**Background**

We are a small precision machining firm that sells handling components from a catalogue to machine builders and robot integrators. They ask us for a pneumatic parallel two-jaw gripper for picking and placing metal parts. Their adapter plates, fingers and cell calculations already exist, so ours must bolt on and reach the same ratings.

**Goals**

- Open and close by 16 mm in all, with both jaws moving equally about the centre.
- Grip with 502 N a jaw closing and 537 N opening, at 0.5 MPa and 30 mm beyond the finger seats.
- Hold a 5 kg part by friction, with a grip force of at least ten times its weight.
- Run 60 cycles a minute, with each stroke done in 0.25 s.
- Weigh no more than 1.1 kg without fingers.
- Cost no more than €120 to make.

**Constraints**

- Volume is 1,500 a year. We can pay for one dedicated tool, up to €5,000. One fitter assembles at a bench with hand tools.
- Closed, it fits in a 100 mm circle; open, in a 120 mm circle. The finger seats stand no more than 75 mm from the mounting face.
- Supply is filtered air at 0.1 to 0.6 MPa, from the customer's valve, through M5 ports. Surroundings are dry indoor cells at -10 to 60 °C.
- The adapter plate has a 65 mm spigot that enters 2.5 mm, two 5 mm pins 76 mm apart, and four bolts on 64 by 42 mm: M6 from behind or M5 from the front.
- Each finger sits on a face 12 mm wide (h9), with a 6 H9 cross slot and two M5 threads 17 mm apart.
- Customers sense both end positions with their own magnetic switches, which slide endways into a groove 7.8 mm wide and 4 mm deep behind a 6 mm mouth.

---

**What the ratings ask of the drive**

Two load cases govern. At 0.5 MPa each jaw must deliver 502 N closing and 537 N opening. At 0.6 MPa these grow by a fifth, to 602 and 644 N, still 30 mm beyond the finger seat, and the structure must carry that. A third case is a part that stands off centre, so that one jaw takes the whole piston force until the part moves.

**Wedge or cranks**

A piston on the gripper's axis has to drive two jaws at right angles to it. Two bell cranks would do it. At 0.6 MPa and the same ratio, each crank takes 935 N from the piston and gives 1,197 N to the jaw, so its pivot carries √(935² + 1,197²) = 1,520 N. A pin can bear that, but the cranks add two levers, two pivots and two cross bores, and they touch the jaws along lines. One sliding wedge needs no extra pieces, touches on flat faces and moves both jaws equally. The cost limit settles it: a wedge cam, in one piece with the piston rod.

**Bore and wedge angle**

The bore is 63 mm. With a 16 mm rod the closing side has π/4 × (63² − 16²) = 2,916 mm², or 1,458 N at 0.5 MPa; the opening side gives 1,559 N. A wedge face 38° from the axis turns this into 1,458 / 2 / tan 38° = 933 N a jaw closing and 998 N opening, before friction. The ratings need 54 per cent of that.

- An 80 mm bore is impossible: the mounting holes lie at radius 38.3 mm, inside it.
- A 50 mm bore pulls with 881 N. For the same jaw force the wedge must lie at 25°, and the piston's stroke grows to 17.4 mm. The stroke counts twice in the height, once in the cylinder and once in the cam's cavity, so the gripper would stand about 80 mm high against the 75 allowed.
- With 63 mm and 45°, 729 N are left before friction, and the wedge would have to be 69 per cent efficient.

The piston travels 10.5 mm, which moves each jaw 10.5 × tan 38° = 8.20 mm. Play in the hooked joint takes 0.19 of it.

**Getting the stroke into 62 mm of body**

A flat piston with a bolt head behind it would waste height, so three pieces nest. The piston is dished 4 mm deep, so that its rim passes the hub of the dividing wall and enters a trough in it. The head of the piston bolt stands 4.5 mm behind the piston and lies in a well in the rear cap. Without these the finger seats would be at about 74.5 mm; they are at 66.

The piston has no bearing of its own. Its rim is 62.6 mm and runs clear of the bore. The cam guides it at two places: the rod in the dividing wall, and the 36 mm head in its cavity. Both have 0.03 mm of play once the body is coated. No bush or wear ring is fitted, which saves cost; whether the rod's bearing lasts without one is still open.

**Holding a jaw that is partly out**

Each jaw has an inverted T section, with a foot 24 mm wide and 11 mm high, in a T-slot cut straight across the body. Play is 0.04 mm. When open jaws grip inward, the 602 N act 46.5 mm above the middle of the foot, which makes 28 N m. The foot's full width then bears over about 19 mm, so this moment alone would put about 1.5 kN on roof and floor, or twice that if one jaw grips alone. The cam's pull works against it. Beside each bolt pocket only 2.9 mm of wall holds the slot's roof. Its bending has to be worked out, and the pockets made narrower if it is too weak.

Under the middle of the foot the floor is relieved by 0.5 mm, but only beyond 30 mm from the axis. Further in it stays whole, because with the jaws open the foot's full width starts only at 31 mm. When the fingers press outward, the narrow heel of the hook needs that floor.

**The hooked joint**

The cam must pull as well as push. Its head has two sloping T-slots, and each jaw ends in a T-shaped hook that lies in one. At 0.6 MPa the pull is 1,750 N, so each hook sees 875 / sin 38° = 1,421 N square to the slope. With the jaws closed, 6.5 mm of rib overlaps the hook, 2.8 mm wide on either side. That is 36 mm² and 39 MPa, sliding at every stroke, or 78 MPa if one jaw takes the whole pull. Jaws and cam are therefore 16MnCr5, milled soft, case-hardened and ground. The cam's slots stay as hardened; only the open face of each hook is ground to fit, to 0.15 mm of play. This saves grinding inside a slot.

**One aluminium body**

Cylinder, dividing wall, cavity and jaw guide are one piece of 6061-T6. A separate guide block would add a joint and spoil the alignment of the two cam bearings, which are now bored in one chucking. In steel the body alone would weigh about 1.5 kg, and it would screen the magnet from the switches.

The two switch grooves are undercut along the whole length. Milling them in 1,500 bodies a year costs time on every one; an extrusion with the grooves in it costs one die, and the tooling budget goes there. The blank is sawn, turned from both ends, milled and honed, then hard anodised as a running surface for seal, rod and jaws. At its thinnest pressurised place, the cap's seat behind a switch groove, the outer wall is 3.0 mm thick and sees 0.6 × 32 / 3.0 = 6.4 MPa.

**Closing the rear**

At 0.6 MPa the cap carries π/4 × 64² × 0.6 = 1,930 N. Screws would need a shoulder to thread into, and between the 65 mm recess and the 64 mm seat it is only 0.5 mm wide. A DIN 472 ring holds the cap instead and goes in with pliers. The lip behind it shears at 1,930 / (π × 68 × 2.5) = 3.6 MPa.

One M8 bolt, tightened to 21.6 N m, clamps the piston to the rod with 21.6 / (0.2 × 0.008) = 13.5 kN. That presses with about 200 MPa under its head, so the piston is 7075-T6. Cap and piston are turned and anodised. The front cover is laser-cut stainless sheet.

**Air and switches**

The rear M5 port opens the jaws and the forward one closes them. At 50 mm/s the piston moves 156 cm³/s, which is 50 m/s through a 2 mm drilling. A split ring magnet on the piston is there to trip the switches; that it does so at both ends has to be tested with the customers' own, and a stronger magnet chosen if it doesn't. The grooves lie on the side away from the ports, so cables and hoses stay apart. Seals, O-rings, magnet, retaining ring, screws and piston bolt are bought.

**Assembly and service**

1. Fold the rod seal into the wall and slide in both jaws, all greased.
2. Push the cam straight in from the front. Ramps on the hooks let it spread the jaws; then its ribs catch the hooks and draw the jaws shut.
3. Fit the cover with two M3 screws.
4. From the rear, fit the piston with its seal, magnet and O-ring, then the bolt. The jaws keep the cam from turning.
5. Push in the cap and snap in the ring.

The piston seal is 63.5 mm across when free and passes the rear port in a 64 mm bore, so the port's edge can't cut it. Removing ring, cap and bolt gives access to it, but only once both chambers have been vented by hand: air held by the check valve named below can press on the cap with 1,930 N.

**Check against the brief**

- Stroke 16 mm: not shown. Nominal sizes give 2 × (8.20 − 0.19) = 16.0 mm, but a piston stroke 0.02 mm short misses it. Tolerances and coats from the ring's groove to the wall have to be added up, and the piston's stroke lengthened to cover them.
- Grip 502 and 537 N: to be tested. I estimate that both hold up to a friction of 0.17 on the slopes and guides. At 0.24, with the grease gone, closing falls to about 400 N, a miss, so the manual must give a greasing interval, which is still to be found.
- 5 kg at ten times its weight: 502 / 49 = 10.2, so it stands or falls with the grip test.
- Stroke in 0.25 s at 60 cycles a minute: 10.5 / 50 = 0.21 s by design, without the check valve; to be tested with it.
- Mass 1.1 kg: met by the gripper alone, 952 g; open with the check valve, which may add 148 g at most and has yet to be chosen.
- Circles of 100 and 120 mm: met, 89 mm closed and 105 mm open over the corners of the feet.
- Height 75 mm: met, 66 mm.
- Plate, finger, port and switch interfaces: met at nominal sizes, but four fits have almost nothing in hand and must be gauged. The jaw's 11.96 mm is 0.003 above the lower limit of 12 h9, the coated pin holes come out at 5.00 mm, an M5 bolt has 0.07 mm of room in its hole, and the 2.5 mm spigot just reaches the retaining ring, whose groove must move further in.
- Sensing of both end positions: to be tested with the customers' switches.
- 0.1 to 0.6 MPa and -10 to 60 °C: to be tested, with the check valve, which must still open at 0.1 MPa.
- €120, check valve included: not costed. The wedge, the extrusion, the missing bushes and the single ground hook face serve it, but every piece and the assembly must be priced before release.
- One tool and hand assembly: the extrusion die is the one tool to buy, its price still open; the cover's drilling jig we make ourselves. The assembly needs hand tools only.

One weak spot I can't accept: on its own the gripper loses its grip when the air fails, and a 5 kg part can then fall on someone. Every gripper therefore comes with a bought double pilot-operated check valve with a hand vent on each side. It lies in the box and goes into the hoses, close to the ports, before the gripper lifts its first part. With its fittings it may weigh 1,100 − 952 = 148 g. The model ends at the ports and doesn't show it. Before release, how long the grip then holds has to be tested, and what the valve takes from the €120 and the 0.25 s has to be worked out.

A weak spot that I accept: the slot ends are open and have no wipers, so the gripper suits only the dry cells of the brief. Besides the slot's roof, two others stay open. One jaw gripping alone loads the short rod bearing with an estimated 25 MPa, which needs a wear test, and a bush if it fails. Between the ring's groove and the switch grooves only 1.0 mm of metal remains, and the lip behind the ring, 2.5 mm, is shorter than DIN 472 gives. Their fatigue under the cap's load has to be worked out; if they fall short, the body must become wider and the lip longer.

design.py (build123d, millimetres) builds the pieces and their assembly, and ends with product, the parts list, where each made piece names the folder of its shop programs. Its other words: bodies: what moves as one, the first standing still; joins: how the copies of a body hold; joints: a tree, each at 0 in the pose drawn; flexible: thin and springy; stops: copies that meet at the end of a range; loops: pins that close a linkage; order: each copy with the way it comes from, and how far; show: about six seconds of the product at work; along: threaded on before the wire is fixed; yearly: how many are made in a year; spec: the ratings, loads, sizes and flows of such a product; aside: pushed off its place meanwhile; drives: what moves each axis; tools: tool points with their payload.

FILE: design.py
"""Round-body two-jaw air gripper: 63 mm double-acting piston, 38 degree wedge, 16 mm stroke."""
import math

from build123d import *


# Drive
BORE = 63
JAW_STROKE = 8
WEDGE = 38  # slope of the hooks from the axis
SIN, COS = math.sin(math.radians(WEDGE)), math.cos(math.radians(WEDGE))
STROKE = 10.5  # of the piston: the jaws' stroke and the play of their hooks
JAW_TRAVEL = STROKE * SIN / COS
ROD_BORE, CAVITY_D = 16, 36  # the cam's two bearings: its rod runs in the wall, its head in the cavity
RUNNING = 0.06  # off the ground rod and head; the anodic coat takes half of it
BREAK = 0.3  # broken edge
LEAD = 0.5  # lead-in chamfer
ANODIC = 0.03  # hard anodising closes a slot or bore by this much

# Threads, ISO 261 coarse: diameter -> pitch, tap drill
PITCH = {3: 0.5, 5: 0.8, 6: 1, 8: 1.25}
TAP_DRILL = {3: 2.5, 5: 4.2, 6: 5.1, 8: 6.8}
DRILL_POINT = 140

# Body
BODY_D, BODY_H = 86, 62
FACE_D, NOSE_H = 76, 2.5  # broad front chamfer
SPIGOT_D = 65  # 65 H9 centring recess
MOUTH_D = SPIGOT_D + 2 * ANODIC  # as bored: the middle of H9 once anodised
RING_Z, RING_GROOVE_D, RING_GROOVE_W = 2.5, 68, 2.65  # diameter and width to DIN 472; the lip is shorter, and carries 2 kN
SEAT_D, SEAT_Z, SEAT_LEAD = 64, 7, 1.5  # the cap's seal clears recess and ring groove, and enters its seat over a 19 degree cone
BORE_Z, BORE_LEAD = 14.7, 1.5  # the piston's seal clears seat and rear port, and enters the honed bore over a 19 degree cone
WALL_Z, CAVITY_Z = 30.5, 38.7  # faces of the dividing wall
PAD_D, PAD_H = 26, 0.5  # the piston lands on this pad of the wall
TROUGH_D, TROUGH_ID, TROUGH_Z = 62.6, 39, 35.5  # takes the piston's magnet rim when open; the closing port's drilling ends in it
TROUGH_LEAD = 0.7  # the bore ends in a 16 degree cone, which leads the split magnet into the trough if its ends lie on the bore
ROD_GROOVE_D, ROD_GROOVE_W, ROD_GROOVE_Z = 22, 2.8, 31.6  # next to the cylinder, so that the rod's bearing is one long land
ROD_MOUTH = 0.7  # lead-in for the rod; its grinding run-out stays within it
GUIDE_Z, GUIDE_W, GUIDE_H = 44, 12, 11  # T-slot: floor, width of the neck, height of the foot
FOOT_W = 24
GUIDE_FOOT_W = FOOT_W + 0.3  # the neck guides sideways; the foot's edges run clear
GUIDE_RELIEF = 0.5  # at the slot's mouths the foot bears on its two edges only
RELIEF_X = 30  # further in the floor is whole, and carries the hook's heel
MOUNT_X, MOUNT_Y = 32, 21
MOUNT_M, MOUNT_THREAD = 6, 12  # M6 from the rear, or M5 bolts right through
POCKET_W, POCKET_Z, POCKET_CORNER = 12, 48, 0.76
PIN_D, PIN_DEPTH, PIN_R = 5, 5, 38  # 5 H9 for ISO 2338 locating pins
PIN_REAMED, PIN_DRILL, PIN_DRILLED = PIN_D + ANODIC, 4.8, 6
SWITCH_ANGLE = 35  # either side of +y
SWITCH_ANGLES = (90 - SWITCH_ANGLE, 90 + SWITCH_ANGLE)
SWITCH_FLOOR, SWITCH_LIP, SWITCH_W, SWITCH_MOUTH = 35, 39, 7.8, 6  # magnetic switches slide in from the end, in their holders
SWITCH_CORNER = 0.4  # radius of the extrusion die
PORT_ANGLE = 20  # either side of -y
OPEN_PORT, CLOSE_PORT = (-90 + PORT_ANGLE, 12), (-90 - PORT_ANGLE, 35)  # angle, height
PORT_M, PORT_THREAD, PORT_DRILLED = 5, 5, 6.5  # M5 x 0.8 air ports to ISO 16030
SPOT_D, SPOT_R = 12, 42
AIR_D, AIR_R = 2, 28  # drilling from each port, and the radius at which it ends
THREAD_MOUTH = 0.4  # countersinks are this much wider than their threads

# Cover
COVER_D, COVER_T = 51.6, 1.9
RECESS_D, RECESS_Z = 52.2, BODY_H - COVER_T
NOTCH_X, NOTCH_W, NOTCH_R = 12, 12.6, 0.6
SCREW_M, SCREW_L, SCREW_HEAD_D, SCREW_HEAD_H = 3, 6, 5.5, 1.65  # ISO 7046 M3 x 6
SCREW_R, SCREW_ANGLE = 21, -45
SCREW_HOLE, SCREW_SINK = 3.4, 6.3  # countersink to ISO 15065
SCREW_THREAD, SCREW_DRILLED = 5, 6.5
CROSS_L, CROSS_W, CROSS_CORE, CROSS_DEPTH = 3.2, 0.8, 1.6, 1.8  # cross recess H1

# Jaw: origin under the middle of the cross slot, +x outward
PLAY = 0.04  # in the T-slot
JAW_L, JAW_H, JAW_W = 28, 22, GUIDE_W - PLAY  # 12 h9 for the finger
JAW_X = (BODY_D - JAW_L) / 2
FOOT_H = GUIDE_H - PLAY
JAW_CORNER = 0.5
KEY_W, KEY_DEPTH, KEY_CORNER = 6.015, 3, 0.38  # the middle of 6 H9: the cross slot locates the finger
FINGER_M, FINGER_PITCH, FINGER_SINK = 5, 17, 6.5
FINGER_THREAD, FINGER_DRILLED = 10, 11.5
TONGUE_X, TONGUE_H = 1 - JAW_X, 15.5  # reaches in under the cover and carries the hook
NOSE_R = 1  # leads the tongue into the T-slot
HOOK_NECK, HOOK_GROOVE = 5.8, 8
HOOK_END = 0.9  # the hook ends square, so far down the slope: a ramp by which the entering cam spreads the jaws
HOOK_PLAY = 0.15  # the open face of the hook is ground to leave this in the cam's slot, which stays as hardened

# Cam: origin at the rod's end
RIDGE_Z = 54.5  # the floors of the two sloping slots meet the axis here when closed
HOOK_T = 3.5
SLOT_W, SLOT_NECK = GUIDE_W + 0.6, 6.35
FLARE_X, FLARE_L, FLARE = 20.5, 4, 2  # from so far down the slope the neck widens, and turns the entering cam square to the jaws
HEAD_D, HEAD_H, HEAD_Z = CAVITY_D - RUNNING, 10, CAVITY_Z + 0.4
HEAD_FLATS = 35  # along the slots, to grip and clock the cam by
ROD_D = ROD_BORE - RUNNING
ROD_LEAD, ROD_LEAD_L = 0.5, 1.4  # 20 degrees, for the rod seal
ROD_RELIEF_W, ROD_RELIEF_D = 0.9, 15.4  # run-out for the grinding wheel
BOLT_M, BOLT_L, BOLT_HEAD_D, BOLT_HEAD_H, BOLT_KEY = 8, 16, 13, 8, 6  # ISO 4762 M8 x 16
BOLT_THREAD, BOLT_DRILLED = 14.5, 16.5

# Retaining ring and rear cap
RING_T, RING_B, RING_TIP, RING_LUG, RING_EYE, RING_GAP = 2.5, 5.8, 3, 7.6, 3, 12  # DIN 472 65 x 2.5, as fitted; 69.2 when free
CAP_D, FLANGE_D, CAP_T, CAP_Z = SEAT_D - 0.1, SPIGOT_D - 0.1, 5.5, RING_Z + RING_T
CAP_GROOVE_D, CAP_GROOVE_W, CAP_GROOVE_Z = 61.6, 2, 2.3
CAP_FLOAT = 0.25  # the flange stops on the seat's cone with room for the ring to snap in; air then holds the cap back against it
HUB_D, HUB_H = 26, RING_T - BREAK  # to handle the cap by; it stays clear above the centring recess
WELL_D, WELL_Z = 15, 0.6  # room for the head of the piston's bolt

# Piston: origin on the boss that lands on the cap
PISTON_D, PISTON_Z = BORE - 0.4, CAP_Z + CAP_T  # the cam's bearings carry it: only its seal touches the bore
BOSS_D, RIM_Z0, RIM_Z1, PISTON_H = 26, 1.8, 9, 13.5  # air reaches both faces at the ends of the stroke
SEAL_GROOVE_D, SEAL_GROOVE_Z, SEAL_GROOVE_W = 53, 3.2, 4.5
MAGNET_OD, MAGNET_ID, MAGNET_T, MAGNET_SPLIT = 61, 55, 3, 1
MAGNET_GROOVE_W = MAGNET_T + 0.1
DISH_D, DISH_Z = TROUGH_ID + 2, WALL_Z - STROKE - PISTON_Z  # goes over the wall's hub, and lands on its pad
BOLT_BORE, BOLT_SEAT_Z, BOLT_HOLE = 14, 3.5, 8.5
SOCKET_Z = DISH_Z - 2.5  # the rod's end seats here
GLAND_D, GLAND_DEPTH = 11.8, 1.15  # for the bolt's O-ring
CAM_Z = PISTON_Z + SOCKET_Z
ROD_L = HEAD_Z - CAM_Z

# Sliding seals: moulded double-acting pneumatic seals, NBR 70; a springy waist presses the rounded lip lightly, so that it keeps its grease
PISTON_SEAL_W, ROD_SEAL_W = 4.25, 2.55
PISTON_LIP_D, ROD_LIP_D = BORE + 0.5, ROD_BORE - 0.4  # drawn unsqueezed; fitted, they give 5 to 6 % of their height
# Static O-rings, NBR 70, drawn unsqueezed: bore, cord
CAP_SEAL, BOLT_SEAL = (61, 1.5), (8.5, 1.5)

MOUNTS = [(sx * MOUNT_X, sy * MOUNT_Y) for sx, sy in ((1, 1), (-1, 1), (-1, -1), (1, -1))]
PINS = [(0, PIN_R), (0, -PIN_R)]
FINGERS = [(-FINGER_PITCH / 2, 0), (FINGER_PITCH / 2, 0)]


def polar(r, angle):
    return r * math.cos(math.radians(angle)), r * math.sin(math.radians(angle))


SCREWS = [polar(SCREW_R, SCREW_ANGLE + turn) for turn in (0, 180)]

# Turned outlines as (radius, z)
BODY_OUTSIDE = [(BODY_D / 2 - LEAD, 0), (BODY_D / 2, LEAD), (BODY_D / 2, BODY_H - NOSE_H), (FACE_D / 2, BODY_H)]
BODY_FRONT = [(RECESS_D / 2 + BREAK / 2, BODY_H), (RECESS_D / 2, BODY_H - BREAK / 2), (RECESS_D / 2, RECESS_Z), (CAVITY_D / 2 + LEAD, RECESS_Z),
              (CAVITY_D / 2, RECESS_Z - LEAD), (CAVITY_D / 2, CAVITY_Z), (ROD_BORE / 2 + BREAK, CAVITY_Z), (ROD_BORE / 2, CAVITY_Z - ROD_MOUTH)]
SEAT_R = (SEAT_D + ANODIC) / 2
BODY_REAR = [(MOUTH_D / 2 + BREAK, 0), (MOUTH_D / 2, 2 * BREAK), (MOUTH_D / 2, SEAT_Z - SEAT_LEAD), (SEAT_R, SEAT_Z), (SEAT_R, BORE_Z - BORE_LEAD),
             (BORE / 2, BORE_Z), (BORE / 2, WALL_Z - TROUGH_LEAD), (TROUGH_D / 2, WALL_Z), (ROD_BORE / 2 + BREAK, WALL_Z),
             (ROD_BORE / 2, WALL_Z + BREAK)]
TROUGH = [(PAD_D / 2, WALL_Z), (PAD_D / 2, WALL_Z + PAD_H), (TROUGH_ID / 2, WALL_Z + PAD_H), (TROUGH_ID / 2, TROUGH_Z), (TROUGH_D / 2, TROUGH_Z),
          (TROUGH_D / 2, WALL_Z)]
CAM_H = ROD_L + HEAD_H
CAM_OUTSIDE = [(ROD_D / 2 - ROD_LEAD, 0), (ROD_D / 2, ROD_LEAD_L), (ROD_D / 2, ROD_L), (HEAD_D / 2 - LEAD, ROD_L), (HEAD_D / 2, ROD_L + LEAD),
               (HEAD_D / 2, CAM_H - LEAD), (HEAD_D / 2 - LEAD, CAM_H)]
PISTON_OUTSIDE = [(BOSS_D / 2, 0), (BOSS_D / 2, RIM_Z0), (PISTON_D / 2 - BREAK, RIM_Z0), (PISTON_D / 2, RIM_Z0 + BREAK), (PISTON_D / 2, RIM_Z1 - BREAK),
                  (PISTON_D / 2 - BREAK, RIM_Z1), (MAGNET_OD / 2, RIM_Z1), (MAGNET_OD / 2, PISTON_H - LEAD), (MAGNET_OD / 2 - LEAD, PISTON_H)]
PISTON_FRONT = [(DISH_D / 2 + LEAD, PISTON_H), (DISH_D / 2, PISTON_H - LEAD), (DISH_D / 2, DISH_Z), (ROD_BORE / 2 + BREAK, DISH_Z),
                (ROD_BORE / 2, DISH_Z - BREAK), (ROD_BORE / 2, SOCKET_Z), (GLAND_D / 2, SOCKET_Z), (GLAND_D / 2, SOCKET_Z - GLAND_DEPTH),
                (BOLT_HOLE / 2, SOCKET_Z - GLAND_DEPTH)]
PISTON_REAR = [(BOLT_BORE / 2 + BREAK, 0), (BOLT_BORE / 2, BREAK), (BOLT_BORE / 2, BOLT_SEAT_Z), (BOLT_HOLE / 2 + BREAK, BOLT_SEAT_Z),
               (BOLT_HOLE / 2, BOLT_SEAT_Z + BREAK)]
CAP_HUB = [(HUB_D / 2 - BREAK, -HUB_H), (HUB_D / 2, BREAK - HUB_H), (HUB_D / 2, 0)]
CAP_CONE_Z = SEAT_Z - CAP_FLOAT - CAP_Z + SEAT_LEAD * (SEAT_R - CAP_D / 2) / (MOUTH_D / 2 - SEAT_R)
CAP_OUTSIDE = [(FLANGE_D / 2 - BREAK / 2, 0), (FLANGE_D / 2, BREAK / 2), (FLANGE_D / 2, CAP_CONE_Z - SEAT_LEAD), (CAP_D / 2, CAP_CONE_Z),
               (CAP_D / 2, CAP_T - BREAK), (CAP_D / 2 - BREAK, CAP_T)]
CAP_WELL = [(WELL_D / 2 + BREAK, CAP_T), (WELL_D / 2, CAP_T - BREAK), (WELL_D / 2, WELL_Z)]


def half_section(points):
    with BuildSketch(Plane.XZ) as section:
        with BuildLine():
            Polyline(*points, close=True)
        make_face()
    return section.sketch


def groove(d0, d1, z, width):
    return half_section([(d0 / 2, z), (d1 / 2, z), (d1 / 2, z + width), (d0 / 2, z + width)])


def point_length(d):
    return d / 2 / math.tan(math.radians(DRILL_POINT / 2))


def blind_hole(d, depth, drill, drilled, mouth):
    """Tool body of a countersunk hole, tapped or reamed to depth and drilled further; it points down from z = 0."""
    with BuildPart(mode=Mode.PRIVATE) as hole:
        revolve(half_section([(0, 0), (mouth / 2, 0), (d / 2, (d - mouth) / 2), (d / 2, -depth), (drill / 2, -depth), (drill / 2, -drilled),
                              (0, -drilled - point_length(drill))]), Axis.Z)
    return hole.part


def tapped_hole(m, depth, drilled, mouth=None):
    return blind_hole(m, depth, TAP_DRILL[m], drilled, mouth or m + THREAD_MOUTH)


def drilling(d, depth):
    with BuildPart(mode=Mode.PRIVATE) as hole:
        revolve(half_section([(0, 0), (d / 2, 0), (d / 2, -depth), (0, -depth - point_length(d))]), Axis.Z)
    return hole.part


def port_plane(angle, z):
    return Plane(origin=(*polar(SPOT_R, angle), z), x_dir=(0, 0, 1), z_dir=(*polar(1, angle), 0))


def slope_plane(x, z, side=1):
    """The floor of a sloping slot, from its ridge at x, z: X runs down the slope, Z stands out of it."""
    return Plane(origin=(x, 0, z), x_dir=(side * SIN, 0, -COS), z_dir=(side * COS, 0, SIN))


def switch_groove(outer):
    """Outline of one switch groove that opens toward +x."""
    half = [(outer, SWITCH_MOUTH / 2), (SWITCH_LIP, SWITCH_MOUTH / 2), (SWITCH_LIP, SWITCH_W / 2), (SWITCH_FLOOR, SWITCH_W / 2)]
    return half + [(x, -y) for x, y in reversed(half)]


def bolt_pocket():
    """Tool body of one pocket that opens toward +x."""
    with BuildPart(mode=Mode.PRIVATE) as pocket:
        with BuildSketch():
            SlotCenterPoint((POCKET_W / 2, 0), (0, 0), POCKET_W)
        extrude(amount=BODY_H)
        fillet(pocket.faces().sort_by(Axis.Z)[0].edges(), POCKET_CORNER)
    return pocket.part


def make_body():
    with BuildPart() as body:
        revolve(half_section(BODY_OUTSIDE + BODY_FRONT + BODY_REAR[::-1]), Axis.Z)
        revolve(groove(SPIGOT_D, RING_GROOVE_D, RING_Z, RING_GROOVE_W), Axis.Z, mode=Mode.SUBTRACT)
        revolve(groove(ROD_BORE, ROD_GROOVE_D, ROD_GROOVE_Z, ROD_GROOVE_W), Axis.Z, mode=Mode.SUBTRACT)
        revolve(half_section(TROUGH), Axis.Z, mode=Mode.SUBTRACT)
        # Switch grooves, formed by the extrusion die
        for angle in SWITCH_ANGLES:
            with BuildSketch(Plane.XY.rotated((0, 0, angle))) as channel:
                Polygon(*switch_groove(BODY_D / 2 + 1), align=None)
                fillet(channel.vertices().filter_by_position(Axis.X, SWITCH_FLOOR, SWITCH_LIP), SWITCH_CORNER)
            extrude(amount=BODY_H, mode=Mode.SUBTRACT)
        # T-slot; the edges of its roof are broken to clear the ground corners of the jaws
        with BuildSketch(Plane.YZ) as guide:
            with Locations((0, GUIDE_Z)):
                Rectangle(GUIDE_FOOT_W, GUIDE_H + ANODIC, align=(Align.CENTER, Align.MIN))
                Rectangle(GUIDE_W + ANODIC, BODY_H, align=(Align.CENTER, Align.MIN))
            chamfer(guide.vertices().group_by(Axis.Y)[-2].sort_by(Axis.X)[1:3], BREAK)
        extrude(amount=BODY_D, both=True, mode=Mode.SUBTRACT)
        with BuildSketch(Plane.XY.offset(GUIDE_Z)):
            with PolarLocations(RELIEF_X, 2):
                SlotOverall(JAW_L, GUIDE_W + ANODIC, align=(Align.MIN, Align.CENTER))
        extrude(amount=-GUIDE_RELIEF, mode=Mode.SUBTRACT)
        # Bolt pockets, open to the side
        with Locations(*[Location((x, y, POCKET_Z), math.degrees(math.atan2(y, x))) for x, y in MOUNTS]):
            add(bolt_pocket(), mode=Mode.SUBTRACT)
        # Rear face: mounting threads and locating holes
        with Locations(*[Location((x, y, 0), (180, 0, 0)) for x, y in MOUNTS]):
            add(tapped_hole(MOUNT_M, MOUNT_THREAD, POCKET_Z), mode=Mode.SUBTRACT)
        with Locations(*[Location((x, y, 0), (180, 0, 0)) for x, y in PINS]):
            add(blind_hole(PIN_REAMED, PIN_DEPTH, PIN_DRILL, PIN_DRILLED, PIN_D + 2 * BREAK), mode=Mode.SUBTRACT)
        with Locations(*[(x, y, RECESS_Z) for x, y in SCREWS]):
            add(tapped_hole(SCREW_M, SCREW_THREAD, SCREW_DRILLED), mode=Mode.SUBTRACT)
        # Air ports and their drillings
        for port in (OPEN_PORT, CLOSE_PORT):
            with BuildSketch(port_plane(*port)):
                Circle(SPOT_D / 2)
            extrude(amount=BODY_D / 2 - SPOT_R + 1, mode=Mode.SUBTRACT)
            with Locations(port_plane(*port)):
                add(tapped_hole(PORT_M, PORT_THREAD, PORT_DRILLED), mode=Mode.SUBTRACT)
                add(drilling(AIR_D, SPOT_R - AIR_R), mode=Mode.SUBTRACT)
    return body.part


JAW_SLOPE = slope_plane(-JAW_X, RIDGE_Z - GUIDE_Z)
HOOK_FACE, HOOK_BACK = HOOK_PLAY / 2, HOOK_T - HOOK_PLAY / 2


def make_jaw():
    with BuildPart() as jaw:
        # Foot, with its long edges broken
        with BuildSketch():
            with Locations((JAW_L / 2, 0)):
                RectangleRounded(JAW_L / 2 - TONGUE_X - NOSE_R, FOOT_W, JAW_CORNER, align=(Align.MAX, Align.CENTER))
        extrude(amount=FOOT_H)
        with BuildSketch(Plane.YZ) as section:
            Rectangle(FOOT_W, FOOT_H, align=(Align.CENTER, Align.MIN))
            chamfer(section.vertices(), BREAK)
        extrude(amount=JAW_X, both=True, mode=Mode.INTERSECT)
        # Upright and tongue
        with BuildSketch():
            RectangleRounded(JAW_L, JAW_W, JAW_CORNER)
        extrude(amount=JAW_H)
        with BuildSketch():
            with Locations((TONGUE_X, 0)):
                RectangleRounded(-TONGUE_X, JAW_W, NOSE_R, align=(Align.MIN, Align.CENTER))
        extrude(amount=TONGUE_H)
        chamfer(jaw.faces().sort_by(Axis.Z)[-1].edges(), BREAK)
        # Finger seat: a cross slot with round roots and broken edges, and two threads
        with BuildSketch(Plane.XZ):
            with Locations((0, JAW_H)):
                RectangleRounded(KEY_W, 2 * KEY_DEPTH, KEY_CORNER)
            Polygon((-KEY_W / 2 - BREAK, JAW_H), (-KEY_W / 2, JAW_H - BREAK), (KEY_W / 2, JAW_H - BREAK), (KEY_W / 2 + BREAK, JAW_H), align=None)
        extrude(amount=JAW_W, both=True, mode=Mode.SUBTRACT)
        with Locations(*[(x, y, JAW_H) for x, y in FINGERS]):
            add(tapped_hole(FINGER_M, FINGER_THREAD, FINGER_DRILLED, FINGER_SINK), mode=Mode.SUBTRACT)
        # Hook: the sloping face, the ramp at its top, its two sides, and a recess in each side for the cam's ribs
        split(bisect_by=JAW_SLOPE.offset(HOOK_FACE), keep=Keep.TOP)
        with BuildSketch(JAW_SLOPE):
            with Locations((HOOK_END, 0)):
                Rectangle(JAW_L, 2 * FOOT_W, align=(Align.MAX, Align.CENTER))
        extrude(amount=HOOK_BACK + HOOK_GROOVE, mode=Mode.SUBTRACT)
        for width, depth in ((JAW_W, -HOOK_T), (HOOK_NECK, HOOK_GROOVE)):
            with BuildSketch(JAW_SLOPE.offset(HOOK_BACK)):
                Rectangle(2 * JAW_L, 2 * FOOT_W)
                Rectangle(2 * JAW_L, width, mode=Mode.SUBTRACT)
            extrude(amount=depth, mode=Mode.SUBTRACT)
    return jaw.part


CAM_SLOPES = [slope_plane(0, RIDGE_Z - CAM_Z, side) for side in (1, -1)]


def make_cam():
    with BuildPart() as cam:
        revolve(half_section([(0, 0), *CAM_OUTSIDE, (0, CAM_H)]), Axis.Z)
        revolve(groove(ROD_RELIEF_D, ROD_BORE, ROD_L - ROD_RELIEF_W, ROD_RELIEF_W), Axis.Z, mode=Mode.SUBTRACT)
        with Locations(Location((0, 0, 0), (180, 0, 0))):
            add(tapped_hole(BOLT_M, BOLT_THREAD, BOLT_DRILLED), mode=Mode.SUBTRACT)
        # Flats on the head
        Box(2 * HEAD_D, HEAD_FLATS, 2 * CAM_H, mode=Mode.INTERSECT)
        # Two sloping T-slots; their lips are the ribs that pull the jaws shut
        neck = [(-HEAD_H, SLOT_NECK / 2), (FLARE_X, SLOT_NECK / 2), (FLARE_X + FLARE_L, SLOT_NECK / 2 + FLARE)]
        for slope in CAM_SLOPES:
            with BuildSketch(slope):
                Rectangle(2 * HEAD_D, SLOT_W)
            extrude(amount=HOOK_T, mode=Mode.SUBTRACT)
            with BuildSketch(slope):
                Polygon(*[(x, -y) for x, y in neck], *neck[::-1], align=None)
            extrude(amount=HEAD_D, mode=Mode.SUBTRACT)
    return cam.part


def make_piston():
    with BuildPart() as piston:
        revolve(half_section(PISTON_OUTSIDE + PISTON_FRONT + PISTON_REAR[::-1]), Axis.Z)
        revolve(groove(SEAL_GROOVE_D, BORE, SEAL_GROOVE_Z, SEAL_GROOVE_W), Axis.Z, mode=Mode.SUBTRACT)
        revolve(groove(MAGNET_ID, BORE, RIM_Z1, MAGNET_GROOVE_W), Axis.Z, mode=Mode.SUBTRACT)
    return piston.part


def make_cap():
    with BuildPart() as cap:
        revolve(half_section([(0, -HUB_H), *CAP_HUB, *CAP_OUTSIDE, *CAP_WELL, (0, WELL_Z)]), Axis.Z)
        revolve(groove(CAP_GROOVE_D, SEAT_D, CAP_GROOVE_Z, CAP_GROOVE_W), Axis.Z, mode=Mode.SUBTRACT)
    return cap.part


def make_cover():
    with BuildPart() as cover:
        with BuildSketch():
            Circle(COVER_D / 2)
            with GridLocations(2 * NOTCH_X + JAW_L, 0, 2, 1):
                RectangleRounded(JAW_L, NOTCH_W, NOTCH_R, mode=Mode.SUBTRACT)
        extrude(amount=COVER_T)
        with Locations(*[(x, y, COVER_T) for x, y in SCREWS]):
            CounterSinkHole(SCREW_HOLE / 2, SCREW_SINK / 2, counter_sink_angle=90)
    return cover.part


def make_cover_screw():
    r, rim = SCREW_M / 2, (SCREW_SINK - SCREW_HEAD_D) / 2
    with BuildPart() as screw:
        revolve(half_section([(0, 0), (SCREW_HEAD_D / 2, 0), (SCREW_HEAD_D / 2, -rim), (r, -SCREW_HEAD_H), (r, BREAK - SCREW_L),
                              (r - BREAK, -SCREW_L), (0, -SCREW_L)]), Axis.Z)
        for plane in (Plane.XZ, Plane.YZ):
            with BuildSketch(plane):
                Polygon((-CROSS_L / 2, 0), (-CROSS_W / 2, -CROSS_DEPTH), (CROSS_W / 2, -CROSS_DEPTH), (CROSS_L / 2, 0), align=None)
            extrude(amount=CROSS_W / 2, both=True, mode=Mode.SUBTRACT)
        with BuildSketch():
            Rectangle(CROSS_CORE, CROSS_CORE, rotation=45)
        with BuildSketch(Plane.XY.offset(-CROSS_DEPTH)):
            Rectangle(CROSS_W / 2, CROSS_W / 2, rotation=45)
        loft(mode=Mode.SUBTRACT)
    return screw.part


def make_piston_bolt():
    r, head, edge = BOLT_M / 2, BOLT_HEAD_D / 2, PITCH[BOLT_M] / 2
    with BuildPart() as bolt:
        revolve(half_section([(0, -BOLT_L), (r - edge, -BOLT_L), (r, edge - BOLT_L), (r, 0), (head, 0), (head, BOLT_HEAD_H - edge),
                              (head - edge, BOLT_HEAD_H), (0, BOLT_HEAD_H)]), Axis.Z)
        with BuildSketch(Plane.XY.offset(BOLT_HEAD_H)):
            RegularPolygon(BOLT_KEY / 2, 6, major_radius=False)
        extrude(amount=-BOLT_HEAD_H / 2, mode=Mode.SUBTRACT)
    return bolt.part


def make_retaining_ring():
    r = RING_GROOVE_D / 2
    eye_r, eye_x = r - (RING_LUG + BREAK) / 2, (RING_GAP + RING_LUG) / 2 - 1
    eyes = [(side * eye_x, -math.sqrt(eye_r ** 2 - eye_x ** 2)) for side in (1, -1)]
    with BuildPart() as ring:
        with BuildSketch():
            Circle(r)
            with Locations((0, (RING_TIP - RING_B) / 2)):
                Circle(r - (RING_B + RING_TIP) / 2, mode=Mode.SUBTRACT)
            with Locations(*eyes):
                Circle((RING_LUG - BREAK) / 2)
                Circle(RING_EYE / 2, mode=Mode.SUBTRACT)
            Rectangle(RING_GAP, r, align=(Align.CENTER, Align.MAX), mode=Mode.SUBTRACT)
        extrude(amount=RING_T)
    return ring.part


def make_magnet():
    with BuildPart() as magnet:
        with BuildSketch():
            Circle(MAGNET_OD / 2)
            Circle(MAGNET_ID / 2, mode=Mode.SUBTRACT)
            Rectangle(MAGNET_SPLIT, MAGNET_OD, align=(Align.CENTER, Align.MAX), mode=Mode.SUBTRACT)
        extrude(amount=MAGNET_T)
    return magnet.part


def make_o_ring(bore, cord):
    with BuildPart() as ring:
        Torus((bore + cord) / 2, cord / 2)
    return ring.part


def make_sliding_seal(base_d, lip_d, width):
    """A base that sits on the groove's floor, a thin waist, two shoulders that bear on the flanks, and a rounded lip."""
    base, height = base_d / 2, (lip_d - base_d) / 2
    flank = [(base + along * height, across * width) for along, across in ((0, 0.5), (0.2, 0.5), (0.35, 0.25), (0.45, 0.25), (0.6, 0.5), (0.75, 0.5), (0.85, 0.25))]
    other = [(r, -z) for r, z in flank]
    with BuildPart() as seal:
        with BuildSketch(Plane.XZ):
            with BuildLine():
                Polyline(*other[::-1], *flank)
                ThreePointArc(flank[-1], (lip_d / 2, 0), other[-1])
            make_face()
        revolve(axis=Axis.Z)
    return seal.part


if __name__ == "__main__":
    jaw, screw = make_jaw(), make_cover_screw()
    assembly = Compound(children=[
        Location((0, 0, 0)) * make_body(),  # Body-1
        Location((JAW_X, 0, GUIDE_Z)) * jaw,  # Jaw-1
        Location((-JAW_X, 0, GUIDE_Z), (0, 0, 180)) * jaw,  # Jaw-2
        Location((0, 0, CAM_Z)) * make_cam(),  # Cam-1
        Location((0, 0, PISTON_Z)) * make_piston(),  # Piston-1
        Location((0, 0, CAP_Z)) * make_cap(),  # Cap-1
        Location((0, 0, RECESS_Z)) * make_cover(),  # Cover-1
        *[Location((x, y, BODY_H)) * screw for x, y in SCREWS],  # Cover screw
        Location((0, 0, PISTON_Z + BOLT_SEAT_Z), (180, 0, 0)) * make_piston_bolt(),  # Piston bolt-1
        Location((0, 0, RING_Z)) * make_retaining_ring(),  # Retaining ring-1
        Location((0, 0, PISTON_Z + RIM_Z1 + (MAGNET_GROOVE_W - MAGNET_T) / 2)) * make_magnet(),  # Magnet-1
        Location((0, 0, PISTON_Z + SEAL_GROOVE_Z + SEAL_GROOVE_W / 2)) * make_sliding_seal(SEAL_GROOVE_D, PISTON_LIP_D, PISTON_SEAL_W),  # Piston seal-1
        Location((0, 0, ROD_GROOVE_Z + ROD_GROOVE_W / 2)) * make_sliding_seal(ROD_GROOVE_D, ROD_LIP_D, ROD_SEAL_W),  # Rod seal-1
        Location((0, 0, CAP_Z + CAP_GROOVE_Z + CAP_GROOVE_W / 2)) * make_o_ring(*CAP_SEAL),  # Cap seal-1
        Location((0, 0, CAM_Z - GLAND_DEPTH / 2)) * make_o_ring(*BOLT_SEAL),  # Bolt seal-1
    ])

# Ratings: 0.5 MPa rated, 0.6 MPa at most; newtons a jaw at 0.5 MPa, 30 mm beyond the pads
RATED_MPA, PEAK_MPA = 0.5, 0.6
GRIP_CLOSING, GRIP_OPENING, GRIP_REACH = 502, 537, 30
PUSH_AREA, PULL_AREA = math.pi / 4 * BORE ** 2, math.pi / 4 * (BORE ** 2 - ROD_BORE ** 2)
TOP_Z = GUIDE_Z + JAW_H
HOOK_Z = (GUIDE_Z + CAM_Z + CAM_H) / 2
HOOK_X = (RIDGE_Z - HOOK_Z) * SIN / COS + HOOK_T / 2 / COS
HOOK_ON = 11.5  # the jaws stand so far out when the cam's ribs land on their hooks
HOOK_ON_Z = HOOK_ON * COS / SIN  # and the cam so far above its place
UP, DOWN = [0, 0, 1], [0, 0, -1]


def o_ring(size):
    return {"bought": "ORING %gx%g" % size, "material": "rubber NBR", "finish": "black rubber"}


def sliding_seal(kind, first_d, second_d, width, grams):
    return {"bought": f"pneumatic {kind} seal, moulded compact lip profile, {first_d} x {second_d} x {width}", "material": "rubber NBR",
            "finish": "black rubber", "grams": grams}


# Air is the only supply: 0.1 to 0.6 MPa from the machine's 5/2 valve, which also stops it. The rear port opens the jaws, the forward
# port closes them. There are no wires or boards; the piston's magnet trips the user's switches in the two grooves.
product = {
    "name": "Two-jaw parallel air gripper, 63 mm bore",
    "yearly": 1500,
    "pieces": {
        "Body": {"folder": "body", "material": "aluminium 6061-T6", "finish": "anodised aluminium"},
        "Jaw": {"folder": "jaw", "material": "case-hardening steel 16MnCr5", "finish": "steel"},
        "Cam": {"folder": "cam", "material": "case-hardening steel 16MnCr5", "finish": "steel"},
        "Piston": {"folder": "piston", "material": "aluminium 7075-T6", "finish": "anodised aluminium"},  # bears the bolt's 14 kN
        "Cap": {"folder": "cap", "material": "aluminium 6061-T6", "finish": "anodised aluminium"},
        "Cover": {"folder": "cover", "material": "stainless steel 304", "finish": "polished stainless steel"},
        "Cover screw": {"bought": "ISO 7046 countersunk cross-recess screw M3x6", "material": "steel", "finish": "zinc steel", "grams": 0.4,
                        "threads": [{"male": True, "d": SCREW_M, "pitch": PITCH[SCREW_M], "from": [0, 0, -SCREW_HEAD_H], "to": [0, 0, -SCREW_L]}]},
        "Piston bolt": {"bought": f"ISO4762 M{BOLT_M}x{BOLT_L}", "finish": "stainless steel"},
        "Retaining ring": {"bought": "DIN 472 internal retaining ring (circlip) 65 x 2.5", "material": "spring steel", "finish": "blackened steel",
                           "grams": 18, "flexible": True},
        "Magnet": {"bought": f"rubber-bonded ferrite magnet ring, split, {MAGNET_OD} x {MAGNET_ID} x {MAGNET_T}", "material": "rubber NBR",
                   "finish": "dark brown rubber", "grams": 6},
        "Piston seal": sliding_seal("piston", BORE, SEAL_GROOVE_D, PISTON_SEAL_W, 3.8),
        "Rod seal": sliding_seal("rod", ROD_BORE, ROD_GROOVE_D, ROD_SEAL_W, 0.5),
        "Cap seal": o_ring(CAP_SEAL),
        "Bolt seal": o_ring(BOLT_SEAL),
    },
    "bodies": {
        "frame": ["Body-1", "Cap-1", "Cap seal-1", "Retaining ring-1", "Rod seal-1", "Cover-1", "Cover screw-1", "Cover screw-2"],
        "piston": ["Piston-1", "Cam-1", "Piston bolt-1", "Piston seal-1", "Bolt seal-1", "Magnet-1"],
        "right jaw": ["Jaw-1"],
        "left jaw": ["Jaw-2"],
    },
    "joins": [["Retaining ring-1", "Body-1", "snap"]],
    "joints": [
        {"name": "piston", "type": "slide", "on": "frame", "moves": "piston", "at": [0, 0, WALL_Z], "axis": UP, "range": [0, STROKE]},
        {"name": "right jaw", "type": "slide", "on": "frame", "moves": "right jaw", "at": [JAW_X, 0, GUIDE_Z + GUIDE_H / 2], "axis": [1, 0, 0],
         "range": [0, JAW_TRAVEL]},
        {"name": "left jaw", "type": "slide", "on": "frame", "moves": "left jaw", "at": [-JAW_X, 0, GUIDE_Z + GUIDE_H / 2], "axis": [-1, 0, 0],
         "range": [0, JAW_TRAVEL]},
    ],
    "loops": [
        {"type": "slot", "between": ["piston", "right jaw"], "at": [HOOK_X, 0, HOOK_Z], "axis": [0, 1, 0], "along": [SIN, 0, -COS]},
        {"type": "slot", "between": ["piston", "left jaw"], "at": [-HOOK_X, 0, HOOK_Z], "axis": [0, 1, 0], "along": [-SIN, 0, -COS]},
    ],
    "stops": [
        {"joint": "piston", "at": 0, "between": ["Piston-1", "Cap-1"]},
        {"joint": "piston", "at": STROKE, "between": ["Piston-1", "Body-1"]},
    ],
    # The body is the cylinder. Forces are those of the closing stroke, the weaker one; without air the grip relaxes
    "drives": [{"joint": "piston", "by": ["Body-1", "Piston-1"], "rated": round(RATED_MPA * PULL_AREA), "peak": round(PEAK_MPA * PULL_AREA),
                "speed": 50, "brake": False}],
    "tools": [{"on": "Jaw-1", "at": [JAW_X, 0, TOP_Z + GRIP_REACH], "payload_kg": 5}],
    "order": [
        {"put": ["Body-1"]},
        {"put": ["Rod seal-1"], "from": UP, "travel": 30},  # folded into its groove; seals, slots and slopes are greased
        {"put": ["Jaw-1"], "from": [1, 0, 0], "travel": 45},  # flush with the body, or up to 12 mm short of it
        {"put": ["Jaw-2"], "from": [-1, 0, 0], "travel": 45},
        # One straight push, with the cam held by its flats. The rod's end and then the head's lower edge run down the jaws' ramps and spread
        # them, until the ribs land on the hooks with the jaws HOOK_ON out and the cam HOOK_ON_Z above its place: that is the state set aside
        # here, as seen from the cam. Over the rest of the push the ribs draw the jaws shut, as on a closing stroke.
        {"put": ["Cam-1"], "from": UP, "travel": 30,
         "aside": {"Jaw-1": [HOOK_ON, 0, -HOOK_ON_Z], "Jaw-2": [-HOOK_ON, 0, -HOOK_ON_Z], "Body-1": [0, 0, -HOOK_ON_Z], "Rod seal-1": [0, 0, -HOOK_ON_Z]}},
        {"put": ["Cover-1"], "from": UP, "travel": 10},
        {"put": ["Cover screw-1", "Cover screw-2"], "from": UP, "travel": 12},  # 0.6 N m, with threadlocker
        {"group": "piston", "steps": [
            {"put": ["Piston-1"]},
            {"put": ["Magnet-1"], "from": UP, "travel": 10},  # spread at its split to pass the rim
            {"put": ["Piston seal-1"], "from": DOWN, "travel": 10},
            {"put": ["Bolt seal-1"], "from": UP, "travel": 6},
        ]},
        {"put": ["@piston"], "from": DOWN, "travel": 30},
        {"put": ["Piston bolt-1"], "from": DOWN, "travel": 40},  # 21.6 N m, with threadlocker; the jaws keep the cam from turning
        {"group": "cap", "steps": [{"put": ["Cap-1"]}, {"put": ["Cap seal-1"], "from": UP, "travel": 6}]},
        {"put": ["@cap"], "from": DOWN, "travel": 15},
        {"put": ["Retaining ring-1"], "from": DOWN, "travel": 8},  # closed with pliers
    ],
    "show": [
        {"move": {"piston": STROKE}, "seconds": 1.5},
        {"move": {"piston": 0}, "seconds": 1.5},
        {"move": {"piston": STROKE}, "seconds": 1.5},
        {"move": {"piston": 0}, "seconds": 1.5},
    ],
    "spec": {
        "size": [BODY_D, BODY_D, TOP_Z],
        "grams": 952,
        "work": [{"drive": "piston", "by": "fluid", "out": jaw_slide, "travel": JAW_STROKE, "newtons": GRIP_OPENING,
                  "rated": round(RATED_MPA * PUSH_AREA / 2)} for jaw_slide in ("right jaw", "left jaw")],  # each jaw takes half the piston's push
        "loads": [
            {"in": "Body-1", "bar": 10 * PEAK_MPA},
            {"on": "Jaw-1", "newtons": round(GRIP_CLOSING * PEAK_MPA / RATED_MPA), "way": [1, 0, 0], "at": [JAW_X, 0, TOP_Z + GRIP_REACH]},
            {"on": "Jaw-2", "newtons": round(GRIP_CLOSING * PEAK_MPA / RATED_MPA), "way": [-1, 0, 0], "at": [-JAW_X, 0, TOP_Z + GRIP_REACH]},
            {"on": "Jaw-1", "newtons": round(GRIP_OPENING * PEAK_MPA / RATED_MPA), "way": [-1, 0, 0], "at": [JAW_X, 0, TOP_Z + GRIP_REACH]},
            {"on": "Jaw-2", "newtons": round(GRIP_OPENING * PEAK_MPA / RATED_MPA), "way": [1, 0, 0], "at": [-JAW_X, 0, TOP_Z + GRIP_REACH]},
        ],
        "mates": [["Body-1", f"M{PORT_M}"], ["Body-1", f"M{MOUNT_M}"], ["Jaw-1", f"M{FINGER_M}"], ["Jaw-2", f"M{FINGER_M}"]],
        # Each way ends in a shut chamber, and the air leaves by the port it came in at
        "flows": [
            {"of": "air", "bar": 10 * PEAK_MPA, "bore": AIR_D, "open": {"piston": 0},
             "in": [*polar(SPOT_R - 1, OPEN_PORT[0]), OPEN_PORT[1]], "out": [*polar(AIR_R, OPEN_PORT[0]), PISTON_Z + RIM_Z0 / 2]},
            {"of": "air", "bar": 10 * PEAK_MPA, "bore": AIR_D, "open": {"piston": 0},
             "in": [*polar(SPOT_R - 1, CLOSE_PORT[0]), CLOSE_PORT[1]], "out": [*polar(AIR_R, CLOSE_PORT[0]), WALL_Z]},
        ],
    },
}
